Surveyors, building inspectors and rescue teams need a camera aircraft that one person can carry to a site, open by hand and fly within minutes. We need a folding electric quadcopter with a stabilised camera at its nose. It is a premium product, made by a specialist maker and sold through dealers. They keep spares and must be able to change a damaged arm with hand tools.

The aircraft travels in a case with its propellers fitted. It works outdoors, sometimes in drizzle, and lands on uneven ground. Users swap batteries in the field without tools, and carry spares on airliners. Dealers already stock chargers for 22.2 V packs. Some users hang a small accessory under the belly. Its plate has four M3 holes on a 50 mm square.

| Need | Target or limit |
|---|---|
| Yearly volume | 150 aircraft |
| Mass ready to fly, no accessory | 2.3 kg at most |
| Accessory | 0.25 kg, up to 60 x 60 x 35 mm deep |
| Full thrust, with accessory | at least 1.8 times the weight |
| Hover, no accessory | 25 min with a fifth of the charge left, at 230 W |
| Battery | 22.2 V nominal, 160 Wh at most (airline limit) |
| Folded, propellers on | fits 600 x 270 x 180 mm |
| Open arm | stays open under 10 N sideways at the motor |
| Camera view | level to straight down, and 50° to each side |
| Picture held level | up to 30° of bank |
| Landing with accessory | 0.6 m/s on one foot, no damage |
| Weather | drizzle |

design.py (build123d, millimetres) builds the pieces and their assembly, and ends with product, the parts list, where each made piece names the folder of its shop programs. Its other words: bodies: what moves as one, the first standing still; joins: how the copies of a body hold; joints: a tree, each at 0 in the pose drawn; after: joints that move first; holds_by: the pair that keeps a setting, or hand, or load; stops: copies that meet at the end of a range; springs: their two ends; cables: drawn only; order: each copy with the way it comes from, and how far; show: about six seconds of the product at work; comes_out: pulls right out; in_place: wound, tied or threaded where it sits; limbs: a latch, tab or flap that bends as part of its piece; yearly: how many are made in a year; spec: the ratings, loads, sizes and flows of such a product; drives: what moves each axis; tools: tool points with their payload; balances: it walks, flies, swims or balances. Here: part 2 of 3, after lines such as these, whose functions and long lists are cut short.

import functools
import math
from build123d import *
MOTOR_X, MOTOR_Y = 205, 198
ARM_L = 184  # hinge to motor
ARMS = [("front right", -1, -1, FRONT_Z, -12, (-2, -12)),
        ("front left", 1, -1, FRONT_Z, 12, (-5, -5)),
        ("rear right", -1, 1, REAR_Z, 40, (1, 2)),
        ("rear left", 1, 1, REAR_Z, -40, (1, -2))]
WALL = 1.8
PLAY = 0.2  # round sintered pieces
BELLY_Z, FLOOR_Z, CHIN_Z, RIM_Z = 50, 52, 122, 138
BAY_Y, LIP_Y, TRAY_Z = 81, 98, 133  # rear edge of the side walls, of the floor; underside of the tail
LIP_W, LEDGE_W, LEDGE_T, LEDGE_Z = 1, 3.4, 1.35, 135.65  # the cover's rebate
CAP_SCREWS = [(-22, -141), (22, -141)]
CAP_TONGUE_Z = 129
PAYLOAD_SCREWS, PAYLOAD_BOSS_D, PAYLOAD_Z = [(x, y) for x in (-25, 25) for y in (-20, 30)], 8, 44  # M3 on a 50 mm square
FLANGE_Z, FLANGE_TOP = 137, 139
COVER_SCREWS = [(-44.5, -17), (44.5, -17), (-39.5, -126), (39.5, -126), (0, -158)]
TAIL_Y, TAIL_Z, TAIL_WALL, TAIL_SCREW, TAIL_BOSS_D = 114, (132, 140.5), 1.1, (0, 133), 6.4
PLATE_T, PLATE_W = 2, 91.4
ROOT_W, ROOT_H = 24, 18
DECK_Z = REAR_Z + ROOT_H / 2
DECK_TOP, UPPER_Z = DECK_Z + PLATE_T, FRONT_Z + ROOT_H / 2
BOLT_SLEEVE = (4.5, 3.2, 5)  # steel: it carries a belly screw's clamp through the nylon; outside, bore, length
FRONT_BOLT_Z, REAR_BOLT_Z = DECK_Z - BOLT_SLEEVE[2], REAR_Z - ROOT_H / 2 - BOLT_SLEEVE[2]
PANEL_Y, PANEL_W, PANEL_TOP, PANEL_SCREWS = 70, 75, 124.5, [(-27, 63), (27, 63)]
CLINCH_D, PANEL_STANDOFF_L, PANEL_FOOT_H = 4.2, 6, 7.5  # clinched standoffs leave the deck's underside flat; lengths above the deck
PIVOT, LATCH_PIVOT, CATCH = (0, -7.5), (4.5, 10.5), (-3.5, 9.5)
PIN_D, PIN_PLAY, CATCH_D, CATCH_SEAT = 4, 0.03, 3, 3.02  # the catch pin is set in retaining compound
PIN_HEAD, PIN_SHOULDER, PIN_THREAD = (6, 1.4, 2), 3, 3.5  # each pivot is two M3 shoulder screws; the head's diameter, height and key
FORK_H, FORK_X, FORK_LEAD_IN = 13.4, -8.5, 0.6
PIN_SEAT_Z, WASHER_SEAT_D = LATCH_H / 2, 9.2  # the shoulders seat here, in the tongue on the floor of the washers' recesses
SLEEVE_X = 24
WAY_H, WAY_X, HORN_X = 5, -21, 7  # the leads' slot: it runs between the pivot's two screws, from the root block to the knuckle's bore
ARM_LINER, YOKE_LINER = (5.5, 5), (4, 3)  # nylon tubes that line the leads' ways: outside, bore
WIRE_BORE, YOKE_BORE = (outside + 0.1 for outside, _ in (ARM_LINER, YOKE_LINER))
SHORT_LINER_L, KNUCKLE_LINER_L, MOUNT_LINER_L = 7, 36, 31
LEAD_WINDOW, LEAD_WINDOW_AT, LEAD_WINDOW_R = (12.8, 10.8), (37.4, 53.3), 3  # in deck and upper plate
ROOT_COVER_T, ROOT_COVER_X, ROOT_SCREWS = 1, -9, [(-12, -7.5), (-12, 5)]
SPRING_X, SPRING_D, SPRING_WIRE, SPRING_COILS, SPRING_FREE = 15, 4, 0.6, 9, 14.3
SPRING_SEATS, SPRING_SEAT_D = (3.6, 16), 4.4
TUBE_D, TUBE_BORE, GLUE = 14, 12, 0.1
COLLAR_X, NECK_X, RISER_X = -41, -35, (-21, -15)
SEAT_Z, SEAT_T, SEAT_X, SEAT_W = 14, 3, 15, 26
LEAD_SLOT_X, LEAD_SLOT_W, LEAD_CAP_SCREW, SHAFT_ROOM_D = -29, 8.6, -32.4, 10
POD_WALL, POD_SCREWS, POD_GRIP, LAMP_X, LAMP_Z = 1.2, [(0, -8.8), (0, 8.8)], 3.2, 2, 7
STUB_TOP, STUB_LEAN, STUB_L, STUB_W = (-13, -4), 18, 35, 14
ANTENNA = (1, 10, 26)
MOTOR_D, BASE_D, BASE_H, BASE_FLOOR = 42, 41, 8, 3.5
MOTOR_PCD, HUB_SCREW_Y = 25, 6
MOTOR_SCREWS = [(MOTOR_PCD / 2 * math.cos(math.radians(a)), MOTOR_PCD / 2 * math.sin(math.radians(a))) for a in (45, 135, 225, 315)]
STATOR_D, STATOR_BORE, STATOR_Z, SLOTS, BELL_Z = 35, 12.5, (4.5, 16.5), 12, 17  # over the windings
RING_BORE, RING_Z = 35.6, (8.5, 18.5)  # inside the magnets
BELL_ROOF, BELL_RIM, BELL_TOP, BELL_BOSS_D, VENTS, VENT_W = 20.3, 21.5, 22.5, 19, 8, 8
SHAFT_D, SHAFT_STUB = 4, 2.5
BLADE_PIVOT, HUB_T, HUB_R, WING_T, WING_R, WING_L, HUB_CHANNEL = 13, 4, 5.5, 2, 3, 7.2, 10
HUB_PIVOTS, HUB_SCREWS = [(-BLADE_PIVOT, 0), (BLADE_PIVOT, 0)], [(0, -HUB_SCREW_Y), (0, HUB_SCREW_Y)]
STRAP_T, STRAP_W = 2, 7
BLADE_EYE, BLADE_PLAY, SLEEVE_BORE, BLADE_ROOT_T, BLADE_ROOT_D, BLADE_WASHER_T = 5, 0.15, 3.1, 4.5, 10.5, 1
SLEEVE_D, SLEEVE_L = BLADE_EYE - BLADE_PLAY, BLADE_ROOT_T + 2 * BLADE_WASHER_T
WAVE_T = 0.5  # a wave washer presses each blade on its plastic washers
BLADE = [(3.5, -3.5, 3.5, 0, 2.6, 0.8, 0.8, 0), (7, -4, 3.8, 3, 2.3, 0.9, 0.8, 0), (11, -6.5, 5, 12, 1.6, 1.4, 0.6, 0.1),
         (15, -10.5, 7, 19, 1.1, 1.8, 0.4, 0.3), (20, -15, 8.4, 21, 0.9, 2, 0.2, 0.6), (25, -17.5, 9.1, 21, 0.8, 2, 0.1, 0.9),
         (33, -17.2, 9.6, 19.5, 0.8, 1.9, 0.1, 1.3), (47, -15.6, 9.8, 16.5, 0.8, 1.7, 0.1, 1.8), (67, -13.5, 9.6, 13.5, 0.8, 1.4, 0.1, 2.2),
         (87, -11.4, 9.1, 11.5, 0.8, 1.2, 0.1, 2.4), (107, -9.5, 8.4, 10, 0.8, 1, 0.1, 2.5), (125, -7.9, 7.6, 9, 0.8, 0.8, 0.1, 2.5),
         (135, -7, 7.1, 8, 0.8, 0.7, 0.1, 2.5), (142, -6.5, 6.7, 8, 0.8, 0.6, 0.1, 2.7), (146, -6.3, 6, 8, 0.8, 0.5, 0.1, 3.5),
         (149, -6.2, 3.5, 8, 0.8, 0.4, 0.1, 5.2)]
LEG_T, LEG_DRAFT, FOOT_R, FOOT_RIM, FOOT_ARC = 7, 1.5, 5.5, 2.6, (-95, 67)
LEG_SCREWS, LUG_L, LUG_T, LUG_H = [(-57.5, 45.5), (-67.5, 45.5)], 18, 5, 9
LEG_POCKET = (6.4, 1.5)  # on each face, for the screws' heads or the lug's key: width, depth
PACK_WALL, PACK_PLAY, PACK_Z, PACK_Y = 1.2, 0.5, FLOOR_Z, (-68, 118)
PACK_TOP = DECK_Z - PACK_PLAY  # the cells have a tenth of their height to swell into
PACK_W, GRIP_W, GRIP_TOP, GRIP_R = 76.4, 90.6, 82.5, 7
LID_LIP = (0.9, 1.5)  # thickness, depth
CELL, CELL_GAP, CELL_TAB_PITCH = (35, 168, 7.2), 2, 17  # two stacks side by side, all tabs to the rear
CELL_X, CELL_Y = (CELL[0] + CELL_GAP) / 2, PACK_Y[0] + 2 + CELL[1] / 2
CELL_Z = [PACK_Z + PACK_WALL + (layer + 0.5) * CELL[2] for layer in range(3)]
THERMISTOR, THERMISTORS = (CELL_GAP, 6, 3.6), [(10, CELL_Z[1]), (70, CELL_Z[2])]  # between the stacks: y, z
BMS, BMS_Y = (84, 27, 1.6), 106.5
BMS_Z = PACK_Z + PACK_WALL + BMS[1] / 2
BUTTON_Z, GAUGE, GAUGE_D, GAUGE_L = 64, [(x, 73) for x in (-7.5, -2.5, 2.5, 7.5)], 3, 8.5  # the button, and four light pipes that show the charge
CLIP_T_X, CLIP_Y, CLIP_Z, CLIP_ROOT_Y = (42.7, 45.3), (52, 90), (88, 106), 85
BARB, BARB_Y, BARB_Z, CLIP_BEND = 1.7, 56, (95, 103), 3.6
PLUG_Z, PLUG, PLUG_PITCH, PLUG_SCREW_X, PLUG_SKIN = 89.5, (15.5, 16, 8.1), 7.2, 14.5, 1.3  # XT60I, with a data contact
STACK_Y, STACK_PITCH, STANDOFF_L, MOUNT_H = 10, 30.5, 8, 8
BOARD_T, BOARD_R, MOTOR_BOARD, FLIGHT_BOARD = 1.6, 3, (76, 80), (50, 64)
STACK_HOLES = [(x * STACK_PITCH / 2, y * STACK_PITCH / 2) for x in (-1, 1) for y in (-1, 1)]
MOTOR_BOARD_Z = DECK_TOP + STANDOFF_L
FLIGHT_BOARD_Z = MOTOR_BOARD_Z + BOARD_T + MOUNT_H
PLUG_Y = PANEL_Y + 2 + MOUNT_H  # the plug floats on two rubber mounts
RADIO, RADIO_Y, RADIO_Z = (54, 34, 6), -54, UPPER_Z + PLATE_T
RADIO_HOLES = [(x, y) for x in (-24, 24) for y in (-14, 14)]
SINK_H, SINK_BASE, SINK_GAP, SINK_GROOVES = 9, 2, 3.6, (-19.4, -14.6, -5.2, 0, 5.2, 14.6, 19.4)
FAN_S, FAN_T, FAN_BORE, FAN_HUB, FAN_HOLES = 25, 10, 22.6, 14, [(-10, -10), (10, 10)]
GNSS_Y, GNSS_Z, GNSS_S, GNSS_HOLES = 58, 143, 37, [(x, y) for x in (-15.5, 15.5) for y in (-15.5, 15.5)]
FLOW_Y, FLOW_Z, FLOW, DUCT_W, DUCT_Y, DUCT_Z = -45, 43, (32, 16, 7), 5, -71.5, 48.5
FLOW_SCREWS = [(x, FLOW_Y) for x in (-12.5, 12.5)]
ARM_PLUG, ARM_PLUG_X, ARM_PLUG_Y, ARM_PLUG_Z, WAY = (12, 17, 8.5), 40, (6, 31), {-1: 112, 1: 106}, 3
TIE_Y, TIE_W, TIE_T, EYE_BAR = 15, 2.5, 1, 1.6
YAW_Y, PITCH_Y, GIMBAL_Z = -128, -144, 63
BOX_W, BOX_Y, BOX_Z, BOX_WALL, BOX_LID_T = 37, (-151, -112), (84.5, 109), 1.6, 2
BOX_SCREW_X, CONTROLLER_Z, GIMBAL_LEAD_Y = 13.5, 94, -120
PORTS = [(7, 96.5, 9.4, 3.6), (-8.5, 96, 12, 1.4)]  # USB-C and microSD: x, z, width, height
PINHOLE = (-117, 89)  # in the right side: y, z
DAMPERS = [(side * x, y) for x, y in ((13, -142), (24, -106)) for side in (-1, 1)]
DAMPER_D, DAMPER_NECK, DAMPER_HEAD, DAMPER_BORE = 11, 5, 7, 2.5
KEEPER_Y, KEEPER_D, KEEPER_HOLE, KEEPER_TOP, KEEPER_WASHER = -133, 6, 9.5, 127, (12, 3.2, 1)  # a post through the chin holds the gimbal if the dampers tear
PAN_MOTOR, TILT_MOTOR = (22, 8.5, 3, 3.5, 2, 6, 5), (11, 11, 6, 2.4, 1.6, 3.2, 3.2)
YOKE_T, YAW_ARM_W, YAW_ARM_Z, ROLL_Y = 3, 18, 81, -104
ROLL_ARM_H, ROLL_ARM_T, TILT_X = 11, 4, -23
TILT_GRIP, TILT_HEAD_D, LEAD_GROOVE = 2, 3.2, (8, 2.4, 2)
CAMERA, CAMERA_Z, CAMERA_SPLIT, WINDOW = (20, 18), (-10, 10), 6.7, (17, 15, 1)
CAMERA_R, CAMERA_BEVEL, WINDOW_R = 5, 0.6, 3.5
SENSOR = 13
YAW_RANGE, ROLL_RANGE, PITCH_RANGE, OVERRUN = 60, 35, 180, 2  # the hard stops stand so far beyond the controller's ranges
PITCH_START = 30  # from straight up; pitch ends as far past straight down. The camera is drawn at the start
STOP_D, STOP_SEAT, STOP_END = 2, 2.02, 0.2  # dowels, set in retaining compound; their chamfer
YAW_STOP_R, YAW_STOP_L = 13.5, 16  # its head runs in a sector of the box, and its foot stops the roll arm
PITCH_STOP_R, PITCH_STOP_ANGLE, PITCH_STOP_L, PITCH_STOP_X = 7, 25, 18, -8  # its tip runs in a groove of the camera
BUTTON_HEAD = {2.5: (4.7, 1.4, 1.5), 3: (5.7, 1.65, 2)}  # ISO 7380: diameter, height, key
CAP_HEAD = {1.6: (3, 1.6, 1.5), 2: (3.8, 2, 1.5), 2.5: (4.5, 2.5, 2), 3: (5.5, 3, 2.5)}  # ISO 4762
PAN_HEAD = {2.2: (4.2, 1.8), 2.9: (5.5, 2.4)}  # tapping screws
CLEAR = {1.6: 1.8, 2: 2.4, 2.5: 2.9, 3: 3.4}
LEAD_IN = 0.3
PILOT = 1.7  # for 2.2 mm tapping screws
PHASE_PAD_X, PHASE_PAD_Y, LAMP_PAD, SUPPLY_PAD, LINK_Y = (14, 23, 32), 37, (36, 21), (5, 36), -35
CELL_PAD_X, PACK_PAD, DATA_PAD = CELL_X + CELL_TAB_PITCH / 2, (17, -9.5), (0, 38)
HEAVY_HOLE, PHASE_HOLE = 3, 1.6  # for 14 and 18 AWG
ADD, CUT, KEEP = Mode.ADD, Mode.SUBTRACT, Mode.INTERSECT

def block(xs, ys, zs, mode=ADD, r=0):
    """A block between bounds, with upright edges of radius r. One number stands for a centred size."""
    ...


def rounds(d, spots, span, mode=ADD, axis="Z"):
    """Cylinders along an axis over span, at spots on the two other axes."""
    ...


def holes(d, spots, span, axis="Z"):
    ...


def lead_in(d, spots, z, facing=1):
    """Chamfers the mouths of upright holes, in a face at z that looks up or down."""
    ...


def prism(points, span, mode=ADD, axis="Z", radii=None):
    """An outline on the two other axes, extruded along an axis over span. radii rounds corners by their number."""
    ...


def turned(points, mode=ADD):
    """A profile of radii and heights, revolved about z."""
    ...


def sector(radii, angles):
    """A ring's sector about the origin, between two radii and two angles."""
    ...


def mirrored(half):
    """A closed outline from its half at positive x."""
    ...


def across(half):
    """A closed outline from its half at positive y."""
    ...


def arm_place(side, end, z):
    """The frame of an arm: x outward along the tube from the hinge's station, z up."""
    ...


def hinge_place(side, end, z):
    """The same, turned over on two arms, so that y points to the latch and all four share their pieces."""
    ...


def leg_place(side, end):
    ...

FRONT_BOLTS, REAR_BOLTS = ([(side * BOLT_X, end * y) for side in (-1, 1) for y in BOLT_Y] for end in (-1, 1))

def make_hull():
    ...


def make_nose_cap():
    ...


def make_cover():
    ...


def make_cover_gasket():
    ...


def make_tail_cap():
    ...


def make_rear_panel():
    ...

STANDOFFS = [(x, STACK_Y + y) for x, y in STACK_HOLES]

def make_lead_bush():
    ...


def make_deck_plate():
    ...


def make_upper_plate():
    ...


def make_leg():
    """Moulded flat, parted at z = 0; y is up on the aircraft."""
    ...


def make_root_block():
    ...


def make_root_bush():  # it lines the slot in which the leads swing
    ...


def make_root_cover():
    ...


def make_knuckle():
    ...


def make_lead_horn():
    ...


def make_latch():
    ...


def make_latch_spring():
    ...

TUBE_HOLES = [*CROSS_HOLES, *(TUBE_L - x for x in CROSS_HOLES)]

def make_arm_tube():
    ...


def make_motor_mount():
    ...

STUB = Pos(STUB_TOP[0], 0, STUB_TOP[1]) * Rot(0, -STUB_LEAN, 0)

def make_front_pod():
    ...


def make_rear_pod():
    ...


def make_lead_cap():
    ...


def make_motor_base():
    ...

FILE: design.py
def make_windings():
    with BuildPart() as windings:
        rounds(STATOR_D, [(0, 0)], STATOR_Z)
        fillet(windings.edges().filter_by(GeomType.CIRCLE), 2)
        with Locations((0, 0, sum(STATOR_Z) / 2)), PolarLocations(STATOR_D / 2 - 3, SLOTS, 180 / SLOTS):
            Box(10, 1, BELL_Z, mode=CUT)
        holes(STATOR_BORE, [(0, 0)], STATOR_Z)
    return windings.part


def make_motor_bell():
    shaft, side, boss, (skirt, seam) = (SHAFT_D - PIN_PLAY) / 2, MOTOR_D / 2, BELL_BOSS_D / 2, RING_Z
    stub, low = BELL_TOP + SHAFT_STUB, BELL_Z + 0.05
    with BuildPart() as bell:
        turned([(0, 0), (shaft, 0), (shaft, low), (boss, low), (boss, BELL_ROOF), (RING_BORE / 2, BELL_ROOF), (RING_BORE / 2, skirt), (side, skirt), (side, seam - 0.2),
                (side - 0.2, seam), (side, seam + 0.2), (side, BELL_RIM - 0.5), (side - 0.5, BELL_RIM), (boss, BELL_TOP), (shaft, BELL_TOP), (shaft, stub - LEAD_IN),
                (shaft - LEAD_IN, stub), (0, stub)])
        with Locations((0, 0, (seam + BELL_ROOF) / 2)), PolarLocations(side - 1, VENTS):
            Box(8, VENT_W, BELL_ROOF - seam, mode=CUT)
        holes(3, HUB_SCREWS, (low, BELL_TOP))
    return bell.part


# Propeller

def make_hub():
    with BuildPart() as hub:
        with BuildSketch() as cross:
            SlotCenterToCenter(2 * BLADE_PIVOT, 2 * HUB_R)
            SlotCenterToCenter(2 * WING_L, 2 * WING_R, rotation=90)
            fillet([v for v in cross.vertices() if abs(abs(v.X) - WING_R) + abs(abs(v.Y) - HUB_R) < 0.01], 1.6)
        extrude(amount=HUB_T)
        block(HUB_CHANNEL, 30, (WING_T, HUB_T), CUT)
        holes(SHAFT_D, [(0, 0)], (0, HUB_T))
        lead_in(SHAFT_D, [(0, 0)], 0, -1)
        holes(3.2, HUB_SCREWS, (0, HUB_T))
        holes(3, HUB_PIVOTS, (0, HUB_T))
    return hub.part


def make_strap():
    with BuildPart() as strap:
        with BuildSketch() as bone:
            Rectangle(2 * BLADE_PIVOT, STRAP_W)
            with Locations(*HUB_PIVOTS):
                Circle(HUB_R)
            fillet([v for v in bone.vertices() if abs(abs(v.Y) - STRAP_W / 2) < 0.01], 4)
        extrude(amount=STRAP_T)
        holes(3.2, HUB_PIVOTS, (0, STRAP_T))
    return strap.part


def make_blade_sleeve():
    with BuildPart() as sleeve:
        rounds(SLEEVE_D, [(0, 0)], (0, SLEEVE_L))
        holes(SLEEVE_BORE, [(0, 0)], (0, SLEEVE_L))
    return sleeve.part


def chord_z(row, y):
    return y * math.tan(math.radians(row[3])) + row[7]


def aerofoil(row, hand):
    """The blade's section at one row, thickest at a third of the chord."""
    x, trailing, leading, _, edge, above, below, _ = row
    shape = [(0, 0), (0.2, 0.42), (0.45, 0.85), (0.68, 1), (0.88, 0.72), (1, 0)]
    sides = []
    for way, arch in ((1, above), (-1, below)):
        ys = [trailing + (leading - trailing) * s for s, _ in shape]
        sides.append([Vector(x, hand * y, chord_z(row, y) + way * (edge / 2 + arch * h)) for y, (_, h) in zip(ys, shape)])
    top, bottom = sides
    knots = [s for s, _ in shape]
    return Face(Wire([Edge.make_spline(top, parameters=knots), Edge.make_line(top[-1], bottom[-1]), Edge.make_spline(bottom, parameters=knots), Edge.make_line(bottom[0], top[0])]))


def blade(hand):
    half, r = BLADE_ROOT_T / 2, BLADE_ROOT_D / 2
    with BuildPart() as piece:
        loft([aerofoil(row, hand) for row in BLADE])
        turned([(0, -half), (r - 0.05, -half), (r, 0), (r - 0.05, half), (0, half)])
        holes(BLADE_EYE, [(0, 0)], BLADE_ROOT_T)
    return piece.part


def make_anticlockwise_blade():
    return blade(1)


def make_clockwise_blade():
    with BuildPart() as piece:
        add(mirror(blade(1), Plane.XZ, mode=Mode.PRIVATE))
    return piece.part


# Battery

GRIP_Y = BAY_Y
LID_Z = PACK_TOP - PACK_WALL
HOOD_Y = (PLUG_Y + 9, PLUG_Y + PLUG[1] + 9)


def pack_plan(wall, zs, mode=ADD):
    """The battery seen from above: a body that fills the bay, and a wider grip behind it."""
    w, g = PACK_W / 2 - wall, GRIP_W / 2 - wall
    prism(mirrored([(w, PACK_Y[0] + wall), (w, GRIP_Y + wall), (g, GRIP_Y + wall), (g, PACK_Y[1] - wall)]), zs, mode,
          radii={0: 2.5 - wall, 7: 2.5 - wall, 3: GRIP_R - wall, 4: GRIP_R - wall})


def make_battery_case():
    with BuildPart() as case:
        pack_plan(0, (PACK_Z, LID_Z))
        pack_plan(PACK_WALL, (PACK_Z + PACK_WALL, LID_Z), CUT)
        for side in (-1, 1):  # slots for the board
            block((side * (BMS[0] / 2 - 1.5), side * (GRIP_W / 2 - 0.5)), (BMS_Y - 1.5, BMS_Y + BMS[2] + 1.5), (PACK_Z + PACK_WALL, LID_Z - LID_LIP[1] - PLAY))
        block(BMS[0] + 2 * PLAY, (BMS_Y - 0.1, BMS_Y + BMS[2] + 0.1), (PACK_Z + PACK_WALL, LID_Z), CUT)
        holes(8.2, [(0, BUTTON_Z)], (PACK_Y[1] - 3, PACK_Y[1]), "Y")
        block(2 * GAUGE[-1][0] + GAUGE_D + 2, (PACK_Y[1] - 4, PACK_Y[1] - PACK_WALL), (GAUGE[0][1] - 2.4, LID_Z - LID_LIP[1] - PLAY))
        holes(GAUGE_D + GLUE, GAUGE, (PACK_Y[1] - 4, PACK_Y[1]), "Y")
        holes(2, [(0, BUTTON_Z)], (PACK_Y[0], PACK_Y[0] + PACK_WALL), "Y")  # vent
    return case.part


def make_battery_lid():
    inner, outer = CLIP_T_X
    with BuildPart() as lid:
        pack_plan(0, (LID_Z, GRIP_TOP))
        chamfer(lid.edges().group_by(Axis.Z)[-1].filter_by(lambda e: e.center().Y > GRIP_Y + 1), 0.8)
        block(100, (PACK_Y[0], GRIP_Y), (PACK_TOP, GRIP_TOP), CUT)
        pack_plan(PACK_WALL + GLUE, (LID_Z - LID_LIP[1], LID_Z))  # the lip that locates it in the case
        pack_plan(PACK_WALL + GLUE + LID_LIP[0], (LID_Z - LID_LIP[1], LID_Z), CUT)
        block(BMS[0] + 2 * PLAY, (GRIP_Y + 3, PACK_Y[1] - 4), (LID_Z, GRIP_TOP - WALL), CUT, 3)
        block(PLUG[0] + 3.4, HOOD_Y, (GRIP_TOP - WALL, PLUG_Z + PLUG[2] / 2 + 1.7))  # the socket's hood
        block(PLUG[0] + 2 * PLAY, (PLUG_Y, PLUG_Y + PLUG[1]), (PLUG_Z - PLUG[2] / 2 - PLAY, PLUG_Z + PLUG[2] / 2 + PLAY), CUT)
        block(PLUG[0] - 2, (PLUG_Y + PLUG[1], HOOD_Y[1] - 1.5), (LID_Z, PLUG_Z + PLUG[2] / 2), CUT)
        for side in (-1, 1):  # spring clips
            prism([(CLIP_Y[1], GRIP_TOP - 1), (CLIP_Y[1], CLIP_Z[1] - 3), (CLIP_ROOT_Y, CLIP_Z[1]), (CLIP_Y[0], CLIP_Z[1] - 2), (CLIP_Y[0], BARB_Z[0] - 1),
                   (CLIP_ROOT_Y - 14, BARB_Z[0] - 1), (CLIP_ROOT_Y - 3, CLIP_Z[0]), (CLIP_ROOT_Y - 3, GRIP_TOP - 1)], (side * inner, side * outer), axis="X", radii={1: 3, 2: 3})
            block((side * (inner - 2), side * inner), (CLIP_ROOT_Y, CLIP_Y[1]), (GRIP_TOP - 1, CLIP_Z[1] - 6))
            prism([(side * outer, CLIP_Y[0]), (side * (outer + BARB), BARB_Y - 0.8), (side * (outer + BARB), BARB_Y), (side * outer, BARB_Y)], BARB_Z)
    return lid.part


def make_cell():
    with BuildPart() as cell:
        prism([(-CELL[0] / 2, 0), (CELL[0] / 2, 0), (CELL[0] / 2, CELL[2]), (-CELL[0] / 2, CELL[2])], CELL[1], axis="Y", radii=dict.fromkeys(range(4), 1.5))
    return cell.part


def make_thermistor():
    with BuildPart() as bead:
        block(*THERMISTOR, r=0.6)
    return bead.part


def make_light_pipe():
    with BuildPart() as pipe:
        rounds(GAUGE_D, [(0, 0)], (-GAUGE_L, 0))
    return pipe.part


def make_power_button():
    with BuildPart() as button:
        turned([(0, -5), (4, -5), (4, 0), (5, 0), (5, 0.6), (4.4, 1), (3, 1), (3, 1.4), (0, 1.4)])
    return button.part


PLUG_PINS, DATA_PIN = [(-PLUG_PITCH / 2, 0), (PLUG_PITCH / 2, 0)], (0, 2.4)


def keyed_outline(play):
    """The XT60's outline: two corners are cut off, so that it mates one way round."""
    w, h = PLUG[0] / 2 + play, PLUG[2] / 2 + play
    return across([(w, h), (2.4 - w, h), (-w, h - 2.4)])


def make_battery_socket():  # XT60I
    with BuildPart() as socket:
        prism(keyed_outline(0), (0, PLUG[1]), axis="Y")
        holes(3.5, PLUG_PINS, (0, 8), "Y")
        holes(0.9, [DATA_PIN], (0, 6), "Y")
    return socket.part


def make_battery_plug():  # XT60I with a flange; the socket stops short of its floor
    with BuildPart() as plug:
        block(PLUG[0] + 2 * PLUG_SKIN, (-7, 7), PLUG[2] + 2 * PLUG_SKIN)
        block(2 * PLUG_SCREW_X + 7, (0, 2), 8)
        prism(keyed_outline(PLAY), (-PACK_PLAY, 8), CUT, "Y")
        chamfer(plug.faces().sort_by(Axis.Y)[-1].inner_wires()[0].edges(), 0.7)
        rounds(3.4, PLUG_PINS, (-PACK_PLAY, 6), axis="Y")
        rounds(0.8, [DATA_PIN], (-PACK_PLAY, 4), axis="Y")
        holes(3.2, [(-PLUG_SCREW_X, 0), (PLUG_SCREW_X, 0)], (0, 2), "Y")
    return plug.part


# Electronics

def board(size, *drills):
    with BuildPart() as bare:
        block(*size[:2], (0, BOARD_T), r=BOARD_R)
        for d, spots in drills:
            holes(d, spots, (0, BOARD_T))
    return bare.part


def make_motor_board():
    phases = [(side * x, end * PHASE_PAD_Y) for _, side, end, *_ in ARMS for x in PHASE_PAD_X]
    return board(MOTOR_BOARD, (3.2, STACK_HOLES), (PHASE_HOLE, phases), (HEAVY_HOLE, mirrored([SUPPLY_PAD])))


def make_flight_board():
    return board(FLIGHT_BOARD, (3.2, STACK_HOLES))


def make_battery_board():
    return board(BMS, (HEAVY_HOLE, mirrored([PACK_PAD, (CELL_PAD_X, BMS_Z - CELL_Z[0])])))


def make_soft_mount():
    with BuildPart() as mount:
        turned([(0, -4.8), (1.5, -4.8), (1.5, 0), (3.2, 0), (3.2, 2), (2.8, MOUNT_H / 2), (3.2, MOUNT_H - 2), (3.2, MOUNT_H), (1.5, MOUNT_H), (1.5, 3.5), (0, 3.5)])
    return mount.part


def make_arm_socket():
    w, length, h = ARM_PLUG
    with BuildPart() as socket:
        block(w, (0, length), h)
        block(w - 1.8, (length - 6, length), h - 1.5, CUT)
    return socket.part


def make_arm_plug():
    (w, start, h), end = ARM_PLUG, ARM_PLUG_Y[1] - ARM_PLUG_Y[0]
    with BuildPart() as plug:
        block(w - 2, (start - 6, end), h - 1.7)
        block(3, (start + 2, start + 4), (0, h / 2 + 1))  # latch
        block(3, (start - 3, end - 1), (h / 2, h / 2 + 1))
    return plug.part


def make_cable_tie():
    w, h = ARM_PLUG[0] + EYE_BAR, ARM_PLUG[2]
    with BuildPart() as tie:
        block(w + 2 * TIE_T, TIE_W, h + 2 * TIE_T)
        block(4.5, 4.5, (0, h / 2 + 3.8))
        block(w, 4.5, h, CUT)
    return tie.part


def make_radio():
    with BuildPart() as radio:
        block(RADIO[0], RADIO[1], (0, RADIO[2]), r=2)
        block(20, (RADIO[1] / 2, RADIO[1] / 2 + 3), (1, 5))  # socket
        holes(2.7, RADIO_HOLES, (0, RADIO[2]))
    return radio.part


def make_heat_sink():
    with BuildPart() as sink:
        block(RADIO[0], RADIO[1], (0, SINK_H), r=2)
        for x in SINK_GROOVES:
            block((x - SINK_GAP / 2, x + SINK_GAP / 2), RADIO[1], (SINK_BASE, SINK_H), CUT)
        holes(2.5, RADIO_HOLES + FAN_HOLES, (0, SINK_H))
    return sink.part


def make_fan_frame():
    with BuildPart() as frame:
        block(FAN_S, FAN_S, (0, FAN_T), r=2)
        holes(FAN_BORE, [(0, 0)], (0, FAN_T))
        rounds(FAN_HUB, [(0, 0)], (0, 1.8))
        with Locations((0, 0, 0.9)), PolarLocations(9, 3, -90):
            Box(6, 3, 1.8)
        rounds(3, [(0, 0)], (0, 7))
        holes(2.8, [(x, y) for x in (-10, 10) for y in (-10, 10)], (0, FAN_T))
    return frame.part


def make_fan_rotor():
    with BuildPart() as rotor:
        rounds(FAN_HUB, [(0, 0)], (2.2, FAN_T - 0.5))
        with Locations(*[Rot(0, 0, 360 * k / 7) * Pos(8.4, 0, 5.9) * Rot(45, 0, 0) for k in range(7)]):
            Box(4.2, 7, 0.6)
        holes(3.1, [(0, 0)], (0, 7.1))
    return rotor.part


def make_receiver():
    with BuildPart() as receiver:
        block(GNSS_S, GNSS_S, (-BOARD_T, 0), r=3)
        block(25, 25, (0, 4), r=2)  # patch antenna
        block(16, 16, (-4, -BOARD_T))
        holes(2.4, GNSS_HOLES, (-BOARD_T, 0))
    return receiver.part


def make_flow_sensor():
    with BuildPart() as sensor:
        block(FLOW[0], FLOW[1], (-2, 0), r=3)
        block(19, FLOW[1], (-FLOW[2], 0), r=2)
        holes(5, [(-4.5, 0), (4.5, 0)], (-FLOW[2], 1 - FLOW[2]))  # lenses
        holes(2.4, [(x, 0) for x, _ in FLOW_SCREWS], (-2, 0))
    return sensor.part


def make_antenna():
    with BuildPart() as strip:
        block(ANTENNA[0] + 0.4, ANTENNA[1], (0, ANTENNA[2]))
    return strip.part


def make_lamp():
    with BuildPart() as lamp:
        rounds(5.8, [(0, 0)], (0, 1))
        rounds(5, [(0, 0)], (0, 6.1))
        with Locations((0, 0, 6.1)):
            Sphere(2.49)
        block(3, 0.5, (-4, 0))  # its legs
    return lamp.part


# Gimbal

BOX_SCREWS = [(-BOX_SCREW_X, YAW_Y), (BOX_SCREW_X, YAW_Y)]
YAW_SEAT_Z = YAW_ARM_Z + PAN_MOTOR[1]
BOX_TOP = BOX_Z[1] + BOX_LID_T


def stop_angle(r):
    """How far a stop's face stands from the end of a range, for a dowel at radius r."""
    return OVERRUN + math.degrees(math.asin(STOP_D / 2 / r))


YAW_STOP = (0, YAW_Y + YAW_STOP_R)
YAW_STOP_Z = GIMBAL_Z + (ROLL_ARM_H / 2 + (STOP_D / 2 - STOP_END) * math.sin(math.radians(ROLL_RANGE + OVERRUN))) / math.cos(math.radians(ROLL_RANGE + OVERRUN))
PITCH_STOP = (PITCH_Y + PITCH_STOP_R * math.cos(math.radians(PITCH_STOP_ANGLE)), GIMBAL_Z + PITCH_STOP_R * math.sin(math.radians(PITCH_STOP_ANGLE)))


def port(x, z, w, h, ys, mode):
    """A shape with round ends through the box's front."""
    with BuildSketch() as shape:
        with Locations((x, z)):
            SlotOverall(w, h)
    extrude(Plane.XZ.offset(-ys[0]) * shape.sketch, ys[1] - ys[0], dir=(0, 1, 0), mode=mode)


def make_gimbal_box():
    (front, rear), floor, swing = BOX_Y, BOX_Z[0] + 3.5, YAW_RANGE + stop_angle(YAW_STOP_R)
    with BuildPart() as box:
        block(BOX_W, BOX_Y, BOX_Z, r=3.5)
        chamfer(box.edges().group_by(Axis.Z)[0], 0.5)
        block(BOX_W - 2 * BOX_WALL, (front + BOX_WALL, rear - BOX_WALL), (floor, BOX_Z[1]), CUT, 2)
        rounds(PAN_MOTOR[0] + 3.6, [(0, YAW_Y)], (floor, YAW_SEAT_Z + 1.8))  # the yaw motor's well
        rounds(6.4, BOX_SCREWS, (floor, CONTROLLER_Z))
        for ys in ((front + 1, front + 3), (rear - 5, rear - 1)):
            block(16, ys, (floor, CONTROLLER_Z))
        holes(PAN_MOTOR[0] + 0.8, [(0, YAW_Y)], (BOX_Z[0], YAW_SEAT_Z))
        extrude(Pos(0, YAW_Y, BOX_Z[0]) * sector((PAN_MOTOR[0] / 2, YAW_STOP_R + STOP_D / 2 + 0.3), (90 - swing, 90 + swing)), 2.5, dir=(0, 0, 1), mode=CUT)
        holes(5, [(0, YAW_Y)], (YAW_SEAT_Z, CONTROLLER_Z))
        holes(CLEAR[2], [(-PAN_MOTOR[5], YAW_Y), (PAN_MOTOR[5], YAW_Y)], (YAW_SEAT_Z, CONTROLLER_Z))
        holes(PILOT, BOX_SCREWS, (CONTROLLER_Z - 7.5, CONTROLLER_Z))
        for sizes in PORTS:
            port(*sizes, (front, front + BOX_WALL), CUT)
        block((-1.2, 0.2), (front, front + 0.6), (BOX_Z[0], PORTS[1][1] - 1.5), CUT)  # the card door's edge
        holes(1.6, [PINHOLE], (-BOX_W / 2, BOX_WALL - BOX_W / 2), "X")
    return box.part


def make_gimbal_lid():
    (front, rear), (x, y), ear = BOX_Y, DAMPERS[-1], 4.5
    with BuildPart() as lid:
        block(BOX_W, BOX_Y, (BOX_Z[1], BOX_TOP), r=3.5)
        for side in (-1, 1):  # ears for the rear dampers
            prism([(side * u, v) for u, v in ((BOX_W / 2, YAW_Y + 4), (x + ear, y - 2), (x + ear, y + ear), (x - ear + 1, y + ear), (x - 16, rear))], (BOX_Z[1], BOX_TOP),
                  radii={1: 4, 2: 4, 3: 4})
        prism([(front + 1, BOX_TOP), (front - 4, BOX_TOP + 3), (front - 4, BOX_TOP - 2), (front - PLAY, BOX_TOP - 8), (front - PLAY, BOX_Z[1]), (front + 1, BOX_Z[1])],
              11, axis="X")  # locating tab
        holes(1.6, [(0, BOX_TOP)], (front - 4, front - 3), "Y")
        rounds(6.4, BOX_SCREWS, (CONTROLLER_Z + 1, BOX_Z[1]))
        rounds(KEEPER_D, [(0, KEEPER_Y)], (BOX_TOP, KEEPER_TOP))
        holes(2.2, [(0, KEEPER_Y)], (KEEPER_TOP - 10, KEEPER_TOP))
        holes(4.6, BOX_SCREWS, (CONTROLLER_Z + 3.5, BOX_TOP))
        holes(2.4, BOX_SCREWS, (CONTROLLER_Z, BOX_TOP))
        holes(DAMPER_NECK, DAMPERS, (BOX_Z[1], BOX_TOP))
        holes(6, [(0, GIMBAL_LEAD_Y)], (BOX_Z[1], BOX_TOP))
    return lid.part


def make_gimbal_controller():
    front, top, (usb, card) = BOX_Y[0] + BOX_WALL + PLAY, CONTROLLER_Z + 1, PORTS
    with BuildPart() as module:
        block(BOX_W - 2 * BOX_WALL - 2 * PLAY, (front, BOX_Y[1] - 2 * (BOX_WALL + PLAY) - PLAY), (CONTROLLER_Z, top), r=2.2)
        port(*usb[:2], 9, 3.2, (BOX_Y[0], BOX_Y[0] + 7.5), ADD)  # the USB-C receptacle ends flush with the box's face
        port(*usb[:2], 8.3, 2.5, (BOX_Y[0], BOX_Y[0] + 6.5), CUT)
        block((usb[0] - 3.3, usb[0] + 3.3), (BOX_Y[0] + 1.8, BOX_Y[0] + 6.5), (usb[1] - 0.35, usb[1] + 0.35))
        block((card[0] - card[2] / 2, card[0] + card[2] / 2), (front, front + 13), (top, card[1] + 1))
        block((card[0] - 5.6, card[0] + 5.6), (front, front + 12), (card[1] - 0.45, card[1] + 0.45), CUT)
        block(12, (YAW_Y - 6, YAW_Y + 6), (top, top + 1.5))
        holes(2.4, BOX_SCREWS, (CONTROLLER_Z, top))
    return module.part


def make_damper():
    gap, neck, head, r = (CHIN_Z - BOX_TOP) / 2, DAMPER_NECK / 2, DAMPER_HEAD / 2, DAMPER_BORE / 2
    low, high, skin = -gap - BOX_LID_T, gap + WALL, 0.6
    ball = [(head, -gap), (DAMPER_D / 2 - 0.6, -3), (DAMPER_D / 2, 0), (DAMPER_D / 2 - 0.6, 3), (head, gap)]
    with BuildPart() as damper:
        turned([(r, low - 2), (neck, low - 2), (head, low - 0.6), (head, low), (neck, low), (neck, -gap), *ball, (neck, gap), (neck, high), (head, high), (head, high + 0.6),
                (neck, high + 2), (r, high + 2)])
        turned([(0, skin - gap), *[(x - skin, z * (1 - skin / gap)) for x, z in ball], (0, gap - skin)], CUT)
    return damper.part


def motor_stator(d, length, base, bore, thread, fixed, turning):
    """The fixed half of a gimbal motor, standing on z = 0."""
    with BuildPart() as stator:
        rounds(d, [(0, 0)], (0, base))
        rounds(d - 3, [(0, 0)], (0, length - 3))
        holes(bore, [(0, 0)], (0, length))
        holes(thread, [(-fixed, 0), (fixed, 0)], (0, 3))
    return stator.part


def motor_rotor(d, length, base, bore, thread, fixed, turning):
    with BuildPart() as rotor:
        rounds(d, [(0, 0)], (base + 0.2, length))
        holes(d - 2.8, [(0, 0)], (0, length - 2.9))
        holes(bore, [(0, 0)], (0, length))
        holes(thread, [(-turning, 0), (turning, 0)], (length - 2.9, length))
    return rotor.part


def make_pan_stator():
    return motor_stator(*PAN_MOTOR)


def make_pan_rotor():
    return motor_rotor(*PAN_MOTOR)


def make_tilt_stator():
    return motor_stator(*TILT_MOTOR)


def make_tilt_rotor():
    return motor_rotor(*TILT_MOTOR)


def make_yaw_arm():
    low, back = YAW_ARM_Z - YOKE_T, ROLL_Y + YOKE_T
    with BuildPart() as arm:
        prism([(YAW_Y, YAW_ARM_Z), (back, YAW_ARM_Z), (back, GIMBAL_Z), (ROLL_Y, GIMBAL_Z), (ROLL_Y, low), (YAW_Y, low)], YAW_ARM_W, axis="X", radii={1: 5.5, 4: 2.5})
        rounds(YAW_ARM_W, [(0, YAW_Y)], (low, YAW_ARM_Z))
        rounds(YAW_ARM_W, [(0, GIMBAL_Z)], (ROLL_Y, back), axis="Y")
        holes(YOKE_BORE, [(0, YAW_Y)], (low, YAW_ARM_Z))
        holes(CLEAR[2], [(-PAN_MOTOR[6], YAW_Y), (PAN_MOTOR[6], YAW_Y)], (low, YAW_ARM_Z))
        holes(STOP_SEAT, [YAW_STOP], (low, YAW_ARM_Z))
        holes(YOKE_BORE, [(0, GIMBAL_Z)], (ROLL_Y, back), "Y")
        holes(CLEAR[2], [(-PAN_MOTOR[5], GIMBAL_Z), (PAN_MOTOR[5], GIMBAL_Z)], (ROLL_Y, back), "Y")
    return arm.part


ROLL_FACE = ROLL_Y - PAN_MOTOR[1]
TILT_SCREWS = [(PITCH_Y, GIMBAL_Z - TILT_MOTOR[5]), (PITCH_Y, GIMBAL_Z + TILT_MOTOR[5])]


def make_roll_arm():
    inner, outer = ROLL_FACE - YOKE_T, TILT_X - ROLL_ARM_T
    zs = (GIMBAL_Z - ROLL_ARM_H / 2, GIMBAL_Z + ROLL_ARM_H / 2)
    with BuildPart() as arm:
        prism([(8, ROLL_FACE), (-11, ROLL_FACE), (outer, -132), (outer, PITCH_Y), (TILT_X, PITCH_Y), (TILT_X, -133), (-9, inner), (8, inner)], zs, radii={1: 6, 2: 8, 5: 4, 6: 3.5})
        rounds(ROLL_ARM_H, [(PITCH_Y, GIMBAL_Z)], (outer, TILT_X), axis="X")
        holes(YOKE_BORE, [(0, GIMBAL_Z)], (inner, ROLL_FACE), "Y")
        holes(CLEAR[2], [(-PAN_MOTOR[6], GIMBAL_Z), (PAN_MOTOR[6], GIMBAL_Z)], (inner, ROLL_FACE), "Y")
        with BuildSketch(Plane.YZ.offset(TILT_X)):  # the camera's lead passes under the motor
            with Locations((PITCH_Y + LEAD_GROOVE[0] / 2, GIMBAL_Z)):
                SlotCenterToCenter(*LEAD_GROOVE[:2])
        extrude(amount=-LEAD_GROOVE[2], mode=CUT)
        holes(STOP_SEAT, [PITCH_STOP], (outer, TILT_X), "X")
        holes(CLEAR[1.6], TILT_SCREWS, (outer, TILT_X), "X")
        holes(TILT_HEAD_D, TILT_SCREWS, (outer, TILT_X - TILT_GRIP), "X")
    return arm.part


CAMERA_FACE = TILT_X + TILT_MOTOR[1]
CAMERA_SCREWS = [(0, -TILT_MOTOR[6]), (0, TILT_MOTOR[6])]


def camera_body():
    """About the pitch axis, with the window up."""
    (w, d), (low, high) = CAMERA, CAMERA_Z
    with BuildPart() as body:
        block(w, d, CAMERA_Z, r=CAMERA_R)
        chamfer(body.edges().group_by(Axis.Z)[-1], CAMERA_BEVEL)
        prism([(-d / 2 - 0.1, high), (-d / 2 - 0.1, low), (d / 2 + 0.1, low), (d / 2 + 0.1, high)], w, KEEP, "X", {1: 6, 2: 6})
        block(WINDOW[0] + PLAY, WINDOW[1] + PLAY, (high - 0.6, high), CUT, WINDOW_R + PLAY / 2)
    return body.part

def make_camera_shell():
    beyond, half, start = stop_angle(PITCH_STOP_R), STOP_D / 2 + 0.4, PITCH_STOP_ANGLE - PITCH_START
    groove = sector((PITCH_STOP_R - half, PITCH_STOP_R + half), (start - PITCH_RANGE - beyond, start + beyond))
    with BuildPart() as shell:
        add(camera_body())
        rounds(TILT_MOTOR[0] - 1, [(0, 0)], (CAMERA_FACE, -SENSOR / 2), axis="X")
        extrude(Plane.YZ.offset(CAMERA_FACE) * groove, PITCH_STOP_X + 0.4 - CAMERA_FACE, dir=(1, 0, 0), mode=CUT)
        block((CAMERA_SPLIT, 20), 30, 30, CUT)
        block((-SENSOR / 2 - PLAY, 20), SENSOR + 2 * PLAY, (-6, CAMERA_Z[1] - 2), CUT)
        holes(11, [(0, 0)], (0, CAMERA_Z[1]))
        holes(TILT_MOTOR[3], [(0, 0)], (CAMERA_FACE, 0), "X")
        holes(CLEAR[1.6], CAMERA_SCREWS, (CAMERA_FACE, 0), "X")
        holes(TILT_HEAD_D, CAMERA_SCREWS, (CAMERA_FACE + TILT_GRIP, 0), "X")
    return shell.part


def make_camera_lid():
    with BuildPart() as lid:
        add(camera_body())
        block((-20, CAMERA_SPLIT), 30, 30, CUT)
    return lid.part


def make_camera_module():
    with BuildPart() as module:
        block(SENSOR, SENSOR, (-6, 2), r=1)
        rounds(12, [(0, 0)], (2, CAMERA_Z[1] - 2.2))  # lens, M12 x 0.5
        holes(6, [(0, 0)], (CAMERA_Z[1] - 3, CAMERA_Z[1]))
    return module.part


def make_camera_window():
    with BuildPart() as glass:
        block(WINDOW[0], WINDOW[1], (0, WINDOW[2]), r=WINDOW_R)
    return glass.part


# Standard parts

def key_socket(flats, top, depth):
    with BuildSketch(Plane.XY.offset(top)) as socket:
        RegularPolygon(flats / 2, 6, major_radius=False)
    extrude(Plane.XY.offset(top) * socket.sketch_local, -depth, mode=CUT)


def shank(d, length):
    return [(0, -length), (0.38 * d, -length), (d / 2, 0.12 * d - length), (d / 2, 0)]


@functools.cache
def button_screw(d, length):
    head, high, key = BUTTON_HEAD[d]
    with BuildPart() as screw:
        turned([*shank(d, length), (head / 2, 0), (head / 2, 0.2), (0.39 * head, 0.62 * high), (0.22 * head, high), (0, high)])
        key_socket(key, high, 0.65 * high)
    return screw.part


@functools.cache
def cap_screw(d, length):
    head, high, key = CAP_HEAD[d]
    with BuildPart() as screw:
        turned([*shank(d, length), (head / 2, 0), (head / 2, 0.9 * high), (0.46 * head, high), (0, high)])
        key_socket(key, high, high / 2)
    return screw.part


@functools.cache
def tapping_screw(d, length):
    head, high = PAN_HEAD[d]
    with BuildPart() as screw:
        turned([(0, -length), (0.1 * d, -length), (d / 2, 0.8 * d - length), (d / 2, 0), (head / 2, 0), (head / 2, 0.57 * high), (head / 3, high), (0, high)])
    return screw.part


def make_hinge_pin():
    (head, high, key), shoulder = PIN_HEAD, (PIN_D - PIN_PLAY) / 2
    with BuildPart() as screw:
        turned([*((r, z - PIN_SHOULDER) for r, z in shank(3, PIN_THREAD)), (shoulder, -PIN_SHOULDER), (shoulder, 0), (head / 2, 0), (head / 2, high / 2), (0.36 * head, high), (0, high)])
        key_socket(key, high, 1.3 * high)
    return screw.part


@functools.cache
def ring(outside, bore, low, high):
    with BuildPart() as part:
        rounds(outside, [(0, 0)], (low, high))
        holes(bore, [(0, 0)], (low, high))
    return part.part


@functools.cache
def dowel(d, length):
    with BuildPart() as pin:
        rounds(d, [(0, 0)], (0, length))
        chamfer(pin.edges().filter_by(GeomType.CIRCLE), d / 10)
    return pin.part


# Places

OVER = Rot(180, 0, 0)
TO_X, TO_Y = Rot(0, 90, 0), Rot(-90, 0, 0)  # z turned to +x, to +y
ARM = [arm_place(*row[1:4]) for row in ARMS]
HINGE = [hinge_place(*row[1:4]) for row in ARMS]
HAND = [side * end for _, side, end, *_ in ARMS]  # 1: the rotor turns anticlockwise, and the latch lies at the arm's +y
MOUNT = [place * Pos(ARM_L, 0, 0) for place in ARM]
MOTOR = [place * Pos(0, 0, SEAT_Z) for place in MOUNT]
ROTOR = [Pos(side * MOTOR_X, end * MOTOR_Y, z + SEAT_Z) * Rot(0, 0, angle) for _, side, end, z, angle, _ in ARMS]
HUB_TOP = BELL_TOP + HUB_T
PIVOTS = [[rotor * Rot(0, 0, turn) * Pos(BLADE_PIVOT, 0, HUB_TOP) for turn in (0, 180)] for rotor in ROTOR]
BLADES = [[pivot * Pos(0, 0, SLEEVE_L / 2) * Rot(0, 0, swing) for pivot, swing in zip(pair, row[5])] for pair, row in zip(PIVOTS, ARMS)]
LEGS = [leg_place(side, end) * Rot(90, 0, 0) for _, side, end, *_ in ARMS]
YAW_MOTOR = Pos(0, YAW_Y, YAW_SEAT_Z) * OVER
ROLL_MOTOR = Pos(0, ROLL_Y, GIMBAL_Z) * Rot(90, 0, 0)
PITCH_MOTOR = Pos(TILT_X, PITCH_Y, GIMBAL_Z) * TO_X
PITCH_ROTOR = PITCH_MOTOR * Rot(0, 0, PITCH_START)
CAMERA_AT = Pos(0, PITCH_Y, GIMBAL_Z) * Rot(PITCH_START, 0, 0)
ARM_PLUGS = [Pos(side * ARM_PLUG_X, end * ARM_PLUG_Y[0], ARM_PLUG_Z[end]) * Rot(0, 0, 90 - 90 * end) for _, side, end, *_ in ARMS]
FAN_AT = Pos(0, RADIO_Y, RADIO_Z + RADIO[2] + SINK_H)


def on_pivots(z):
    """On each arm, upright on the axis of its hinge."""
    return [place * Pos(PIVOT[0], hand * PIVOT[1], z) for place, hand in zip(ARM, HAND)]


PINS = [place * Pos(*spot) * Rot(turn, 0, 0) * Pos(0, 0, PIN_SEAT_Z + PIN_SHOULDER) for place, hand in zip(HINGE, HAND) for spot in (PIVOT, LATCH_PIVOT)
        for turn in (90 - 90 * hand, 90 + 90 * hand)]  # on each pivot the upper, then the lower
PLUG_MOUNTS = [Pos(x, PANEL_Y + 2, PLUG_Z) * TO_Y for x in (-PLUG_SCREW_X, PLUG_SCREW_X)]
BOLTS = [Pos(x, y, z) for spots, z in ((FRONT_BOLTS, FRONT_BOLT_Z), (REAR_BOLTS, REAR_BOLT_Z)) for x, y in spots]
LEG_WEB = LEG_T - 2 * LEG_POCKET[1]


if __name__ == "__main__":
    leg, root_block, root_bush, root_cover = make_leg(), make_root_block(), make_root_bush(), make_root_cover()
    knuckle, latch, latch_spring = make_knuckle(), make_latch(), make_latch_spring()
    hinge_pin, catch_pin, arm_tube, motor_mount, lead_cap = make_hinge_pin(), dowel(CATCH_D, ROOT_H), make_arm_tube(), make_motor_mount(), make_lead_cap()
    front_pod, rear_pod, lamp, antenna = make_front_pod(), make_rear_pod(), make_lamp(), make_antenna()
    motor_base, windings, motor_bell, lead_horn = make_motor_base(), make_windings(), make_motor_bell(), make_lead_horn()
    hub, strap, blade_sleeve, anticlockwise, clockwise = make_hub(), make_strap(), make_blade_sleeve(), make_anticlockwise_blade(), make_clockwise_blade()
    cell, thermistor, light_pipe = make_cell(), make_thermistor(), make_light_pipe()
    soft_mount, damper, pan_stator, pan_rotor = make_soft_mount(), make_damper(), make_pan_stator(), make_pan_rotor()
    arm_socket, arm_plug, cable_tie, lead_bush = make_arm_socket(), make_arm_plug(), make_cable_tie(), make_lead_bush()
    small_insert, long_insert = ring(3.5, 2.5, -4, 0), ring(4, 3, -5, 0)
    assembly = Compound(children=[
        make_hull(),  # Hull-1
        make_nose_cap(),  # Nose cap-1
        make_cover(),  # Cover-1
        Pos(0, 0, LEDGE_Z) * make_cover_gasket(),  # Cover gasket-1
        make_tail_cap(),  # Tail cap-1
        make_rear_panel(),  # Rear panel-1
        Pos(0, 0, DECK_Z) * make_deck_plate(),  # Deck plate-1
        Pos(0, 0, UPPER_Z) * make_upper_plate(),  # Upper plate-1
        *[Pos(side * LEAD_WINDOW_AT[0], end * LEAD_WINDOW_AT[1], z + ROOT_H / 2 + PLATE_T) * lead_bush for _, side, end, z, *_ in ARMS],  # Lead bush
        *[Pos(x, y, FLANGE_Z) * small_insert for x, y in COVER_SCREWS],  # Cover insert
        *[Pos(x, y, FLANGE_TOP) * button_screw(2.5, 6) for x, y in COVER_SCREWS],  # Cover screw
        *[Pos(x, y, z) * small_insert for x, y, z in [(*CAP_SCREWS[0], CAP_TONGUE_Z), (*CAP_SCREWS[1], CAP_TONGUE_Z), (*TAIL_SCREW, FLANGE_TOP)]],  # Cap insert
        *[Pos(x, y, z) * button_screw(2.5, 6) for x, y, z in [(*CAP_SCREWS[0], CAP_TONGUE_Z + 2), (*CAP_SCREWS[1], CAP_TONGUE_Z + 2), (*TAIL_SCREW, TAIL_Z[1])]],  # Cap screw
        *[Pos(x, y, DECK_Z) * ring(CLINCH_D, 3, 0, PLATE_T + PANEL_STANDOFF_L) for x, y in PANEL_SCREWS],  # Panel standoff
        *[Pos(x, y, DECK_TOP + PANEL_FOOT_H) * button_screw(3, 6) for x, y in PANEL_SCREWS],  # Panel screw
        *[Pos(x, y, PAYLOAD_Z) * OVER * long_insert for x, y in PAYLOAD_SCREWS],  # Payload insert
        *[place * ring(*BOLT_SLEEVE[:2], 0, BOLT_SLEEVE[2]) for place in BOLTS],  # Belly sleeve
        *[place * OVER * cap_screw(3, 12) for place in BOLTS],  # Belly screw
        *[Pos(x, y, z) * button_screw(3, 8) for spots, z in ((FRONT_BOLTS, UPPER_Z + PLATE_T), (REAR_BOLTS, DECK_TOP)) for x, y in spots],  # Frame screw
        *[place * leg for place in LEGS],  # Leg
        *[place * Pos(x, y, hand * LEG_WEB / 2) * Rot(90 + 90 * hand, 0, 0) * long_insert for place, hand in zip(LEGS, HAND) for x, y in LEG_SCREWS],  # Leg insert
        *[place * Pos(x, y, -hand * LEG_WEB / 2) * Rot(90 + 90 * hand, 0, 0) * button_screw(3, 10) for place, hand in zip(LEGS, HAND) for x, y in LEG_SCREWS],  # Leg screw
        *[place * root_block for place in HINGE],  # Root block
        *[place * root_bush for place in HINGE],  # Root bush
        *[place * Pos(*CATCH, -ROOT_H / 2) * catch_pin for place in HINGE],  # Catch pin
        *[place * Pos(0, 0, way * hand * (ROOT_H + ROOT_COVER_T) / 2) * root_cover for place, hand in zip(HINGE, HAND) for way in (1, -1)],  # Root cover
        *[place * Pos(x, hand * y, 0) * Rot(turn, 0, 0) * Pos(0, 0, ROOT_H / 2 + ROOT_COVER_T) * button_screw(2.5, 6) for place, hand in zip(ARM, HAND) for turn in (0, 180) for x, y in ROOT_SCREWS],  # Root screw
        *[place * hinge_pin for place in PINS],  # Hinge pin
        *[place * ring(9, 4.3, 0, FORK_H / 2 - PIN_SEAT_Z) for place in on_pivots(-FORK_H / 2)],  # Hinge washer
        *[place * ring(9, 4.3, 0, 0.5) for place in on_pivots(PIN_SEAT_Z)],  # Wave washer
        *[place * knuckle for place in HINGE],  # Knuckle
        *[place * Pos(HORN_X, 0, 0) * TO_X * ring(*ARM_LINER, 0, KNUCKLE_LINER_L) for place in HINGE],  # Knuckle bush
        *[place * lead_horn for place in HINGE],  # Lead horn
        *[place * latch for place in HINGE],  # Latch
        *[place * Pos(SPRING_X, SPRING_SEATS[0], 0) * TO_Y * latch_spring for place in HINGE],  # Latch spring
        *[place * Pos(SLEEVE_X, 0, 0) * arm_tube for place in ARM],  # Arm tube
        *[place * Pos(SLEEVE_X + x, 0, 0) * Rot(turn, 0, 0) * Pos(0, 0, TUBE_D / 2) * button_screw(2.5, 4) for place in ARM for turn in (-90, 90) for x in TUBE_HOLES],  # Tube screw
        *[place * motor_mount for place in MOUNT],  # Motor mount
        *[place * Pos(LEAD_SLOT_X - MOUNT_LINER_L, 0, 0) * TO_X * ring(*ARM_LINER, 0, MOUNT_LINER_L) for place in MOUNT],  # Mount bush
        *[place * Pos(sum(RISER_X) / 2, 0, 0) * TO_X * ring(*ARM_LINER, -SHORT_LINER_L / 2, SHORT_LINER_L / 2) for place in MOUNT],  # Pod bush
        *[place * front_pod for place in MOUNT[:2]],  # Front pod
        *[place * rear_pod for place in MOUNT[2:]],  # Rear pod
        *[place * Pos(x, y, SEAT_Z - SEAT_T - POD_GRIP) * OVER * cap_screw(2.5, 6) for place in MOUNT for x, y in POD_SCREWS],  # Pod screw
        *[place * Pos(LAMP_X, 0, LAMP_Z + 1) * Rot(180, 0, 90) * lamp for place in MOUNT],  # Lamp
        *[place * STUB * Pos(0, 0, 2 - STUB_L) * antenna for place in MOUNT[2:]],  # Antenna
        *[place * lead_cap for place in MOUNT],  # Lead cap
        *[place * Pos(LEAD_CAP_SCREW, 0, TUBE_D / 2 + 1.5) * cap_screw(2, 5) for place in MOUNT],  # Lead cap screw
        *[place * motor_base for place in MOTOR],  # Motor base
        *[place * Pos(x, y, -SEAT_T) * OVER * button_screw(3, 6) for place in MOTOR for x, y in MOTOR_SCREWS],  # Motor screw
        *[place * windings for place in MOTOR],  # Windings
        *[place * motor_bell for place in ROTOR],  # Motor bell
        *[place * Pos(0, 0, BELL_TOP) * hub for place in ROTOR],  # Hub
        *[place * Pos(0, y, BELL_TOP + WING_T) * button_screw(3, 6) for place in ROTOR for y in (-HUB_SCREW_Y, HUB_SCREW_Y)],  # Hub screw
        *[place * blade_sleeve for pair in PIVOTS for place in pair],  # Blade sleeve
        *[place * ring(10, 5.3, 0, BLADE_WASHER_T) for pair in PIVOTS for place in pair],  # Blade washer
        *[place * Pos(0, 0, SLEEVE_L - BLADE_WASHER_T) * ring(10, 5.3, 0, BLADE_WASHER_T - WAVE_T) for pair in PIVOTS for place in pair],  # Blade shim
        *[place * Pos(0, 0, SLEEVE_L - WAVE_T) * ring(10, 5.3, 0, WAVE_T) for pair in PIVOTS for place in pair],  # Blade wave washer
        *[place * anticlockwise for pair, hand in zip(BLADES, HAND) if hand > 0 for place in pair],  # Anticlockwise blade
        *[place * clockwise for pair, hand in zip(BLADES, HAND) if hand < 0 for place in pair],  # Clockwise blade
        *[place * Pos(0, 0, HUB_TOP + SLEEVE_L) * strap for place in ROTOR],  # Strap
        *[place * Pos(0, 0, SLEEVE_L + STRAP_T) * button_screw(3, 12) for pair in PIVOTS for place in pair],  # Blade screw
        make_battery_case(),  # Battery case-1
        make_battery_lid(),  # Battery lid-1
        *[Pos(side * CELL_X, CELL_Y, z - CELL[2] / 2) * cell for z in CELL_Z for side in (-1, 1)],  # Cell
        *[Pos(0, y, z) * thermistor for y, z in THERMISTORS],  # Thermistor
        *[Pos(x, PACK_Y[1], z) * TO_Y * light_pipe for x, z in GAUGE],  # Light pipe
        Pos(0, BMS_Y, BMS_Z) * TO_Y * make_battery_board(),  # Battery board-1
        Pos(0, PACK_Y[1], BUTTON_Z) * TO_Y * make_power_button(),  # Power button-1
        Pos(0, PLUG_Y, PLUG_Z) * make_battery_socket(),  # Battery socket-1
        Pos(0, PLUG_Y, PLUG_Z) * make_battery_plug(),  # Battery plug-1
        *[place * long_insert for place in PLUG_MOUNTS],  # Plug insert
        *[place * soft_mount for place in PLUG_MOUNTS],  # Plug mount
        *[place * Pos(0, 0, MOUNT_H + 2) * button_screw(3, 5) for place in PLUG_MOUNTS],  # Plug screw
        *[Pos(x, y, DECK_Z) * ring(CLINCH_D, 3, 0, PLATE_T + STANDOFF_L) for x, y in STANDOFFS],  # Standoff
        Pos(0, STACK_Y, MOTOR_BOARD_Z) * make_motor_board(),  # Motor board-1
        *[place * arm_socket for place in ARM_PLUGS],  # Arm socket
        *[place * arm_plug for place in ARM_PLUGS],  # Arm plug
        *[Pos(side * (ARM_PLUG_X + EYE_BAR / 2), end * TIE_Y, ARM_PLUG_Z[end]) * cable_tie for _, side, end, *_ in ARMS],  # Cable tie
        *[Pos(x, STACK_Y + y, MOTOR_BOARD_Z + BOARD_T) * soft_mount for x, y in STACK_HOLES],  # Soft mount
        Pos(0, STACK_Y, FLIGHT_BOARD_Z) * make_flight_board(),  # Flight board-1
        *[Pos(x, STACK_Y + y, FLIGHT_BOARD_Z + BOARD_T) * button_screw(3, 5) for x, y in STACK_HOLES],  # Board screw
        Pos(0, RADIO_Y, RADIO_Z) * make_radio(),  # Radio-1
        Pos(0, RADIO_Y, RADIO_Z + RADIO[2]) * make_heat_sink(),  # Heat sink-1
        *[Pos(x, RADIO_Y + y, UPPER_Z) * OVER * cap_screw(2.5, 16) for x, y in RADIO_HOLES],  # Radio screw
        FAN_AT * make_fan_frame(),  # Fan frame-1
        FAN_AT * make_fan_rotor(),  # Fan rotor-1
        *[FAN_AT * Pos(x, y, FAN_T) * cap_screw(2.5, 16) for x, y in FAN_HOLES],  # Fan screw
        Pos(0, GNSS_Y, GNSS_Z) * make_receiver(),  # Satellite receiver-1
        *[Pos(x, GNSS_Y + y, GNSS_Z - BOARD_T) * OVER * tapping_screw(2.2, 6.5) for x, y in GNSS_HOLES],  # Receiver screw
        Pos(0, FLOW_Y, FLOW_Z) * make_flow_sensor(),  # Flow sensor-1
        *[Pos(x, y, FLOW_Z - 2) * OVER * tapping_screw(2.2, 6.5) for x, y in FLOW_SCREWS],  # Sensor screw
        *[Pos(x, y, (CHIN_Z + BOX_TOP) / 2) * damper for x, y in DAMPERS],  # Damper
        make_gimbal_box(),  # Gimbal box-1
        make_gimbal_lid(),  # Gimbal lid-1
        Pos(0, KEEPER_Y, KEEPER_TOP) * ring(*KEEPER_WASHER[:2], 0, KEEPER_WASHER[2]),  # Keeper washer-1
        Pos(0, KEEPER_Y, KEEPER_TOP + KEEPER_WASHER[2]) * tapping_screw(2.9, 9.5),  # Keeper screw-1
        make_gimbal_controller(),  # Gimbal controller-1
        *[Pos(x, y, CONTROLLER_Z + 3.5) * tapping_screw(2.2, 9.5) for x, y in BOX_SCREWS],  # Box screw
        *[place * pan_stator for place in (YAW_MOTOR, ROLL_MOTOR)],  # Gimbal stator
        *[place * pan_rotor for place in (YAW_MOTOR, ROLL_MOTOR)],  # Gimbal rotor
        *[YAW_MOTOR * Pos(x, 0, -1.8) * OVER * cap_screw(2, 4) for x in (-PAN_MOTOR[5], PAN_MOTOR[5])],  # Yaw motor screw
        make_yaw_arm(),  # Yaw arm-1
        make_roll_arm(),  # Roll arm-1
        Pos(*YAW_STOP, YAW_STOP_Z) * dowel(STOP_D, YAW_STOP_L),  # Yaw stop-1
        Pos(PITCH_STOP_X - PITCH_STOP_L, *PITCH_STOP) * TO_X * dowel(STOP_D, PITCH_STOP_L),  # Pitch stop-1
        *[place * Pos(x, 0, 0) * cap_screw(2, 5) for place, pitch in ((YAW_MOTOR * Pos(0, 0, PAN_MOTOR[1] + YOKE_T), PAN_MOTOR[6]), (ROLL_MOTOR * Pos(0, 0, -YOKE_T) * OVER, PAN_MOTOR[5]), (ROLL_MOTOR * Pos(0, 0, PAN_MOTOR[1] + YOKE_T), PAN_MOTOR[6])) for x in (-pitch, pitch)],  # Yoke screw
        *[place * ring(*YOKE_LINER, 0, YOKE_T) for place in (YAW_MOTOR * Pos(0, 0, PAN_MOTOR[1]), ROLL_MOTOR * Pos(0, 0, -YOKE_T), ROLL_MOTOR * Pos(0, 0, PAN_MOTOR[1]))],  # Yoke bush
        PITCH_MOTOR * make_tilt_stator(),  # Pitch stator-1
        PITCH_ROTOR * make_tilt_rotor(),  # Pitch rotor-1
        *[place * Pos(x, 0, 0) * cap_screw(1.6, 4) for place, pitch in ((PITCH_MOTOR * Pos(0, 0, -TILT_GRIP) * OVER, TILT_MOTOR[5]), (PITCH_ROTOR * Pos(0, 0, TILT_MOTOR[1] + TILT_GRIP), TILT_MOTOR[6])) for x in (-pitch, pitch)],  # Pitch screw
        CAMERA_AT * make_camera_shell(),  # Camera shell-1
        CAMERA_AT * make_camera_lid(),  # Camera lid-1
        CAMERA_AT * make_camera_module(),  # Camera module-1
        CAMERA_AT * Pos(0, 0, CAMERA_Z[1] - 0.6) * make_camera_window(),  # Camera window-1
    ])


# The product

def copies(name, *numbers):
    return [f"{name}-{n}" for n in numbers]


def first(name, count):
    return copies(name, *range(1, count + 1))


def of_arm(k, name, each=1):
    """The copies of a piece that belong to arm k."""
    return copies(name, *range(k * each + 1, (k + 1) * each + 1))


def blades_of(k):
    turn = HAND[:k].count(HAND[k])
    return of_arm(turn, "Anticlockwise blade" if HAND[k] > 0 else "Clockwise blade", 2)


def pod_of(k):
    return f"Front pod-{k + 1}" if k < 2 else f"Rear pod-{k - 1}"


def point(place, *spot):
    return [round(v, 3) for v in (place * Pos(*spot)).position]


def way(place, *vector):
    return [round(v, 4) for v in (place * Pos(*vector)).position - place.position]


def made(name, material, finish, **more):
    return {name: {"folder": name.lower().replace(" ", "_"), "material": material, "finish": finish, **more}}
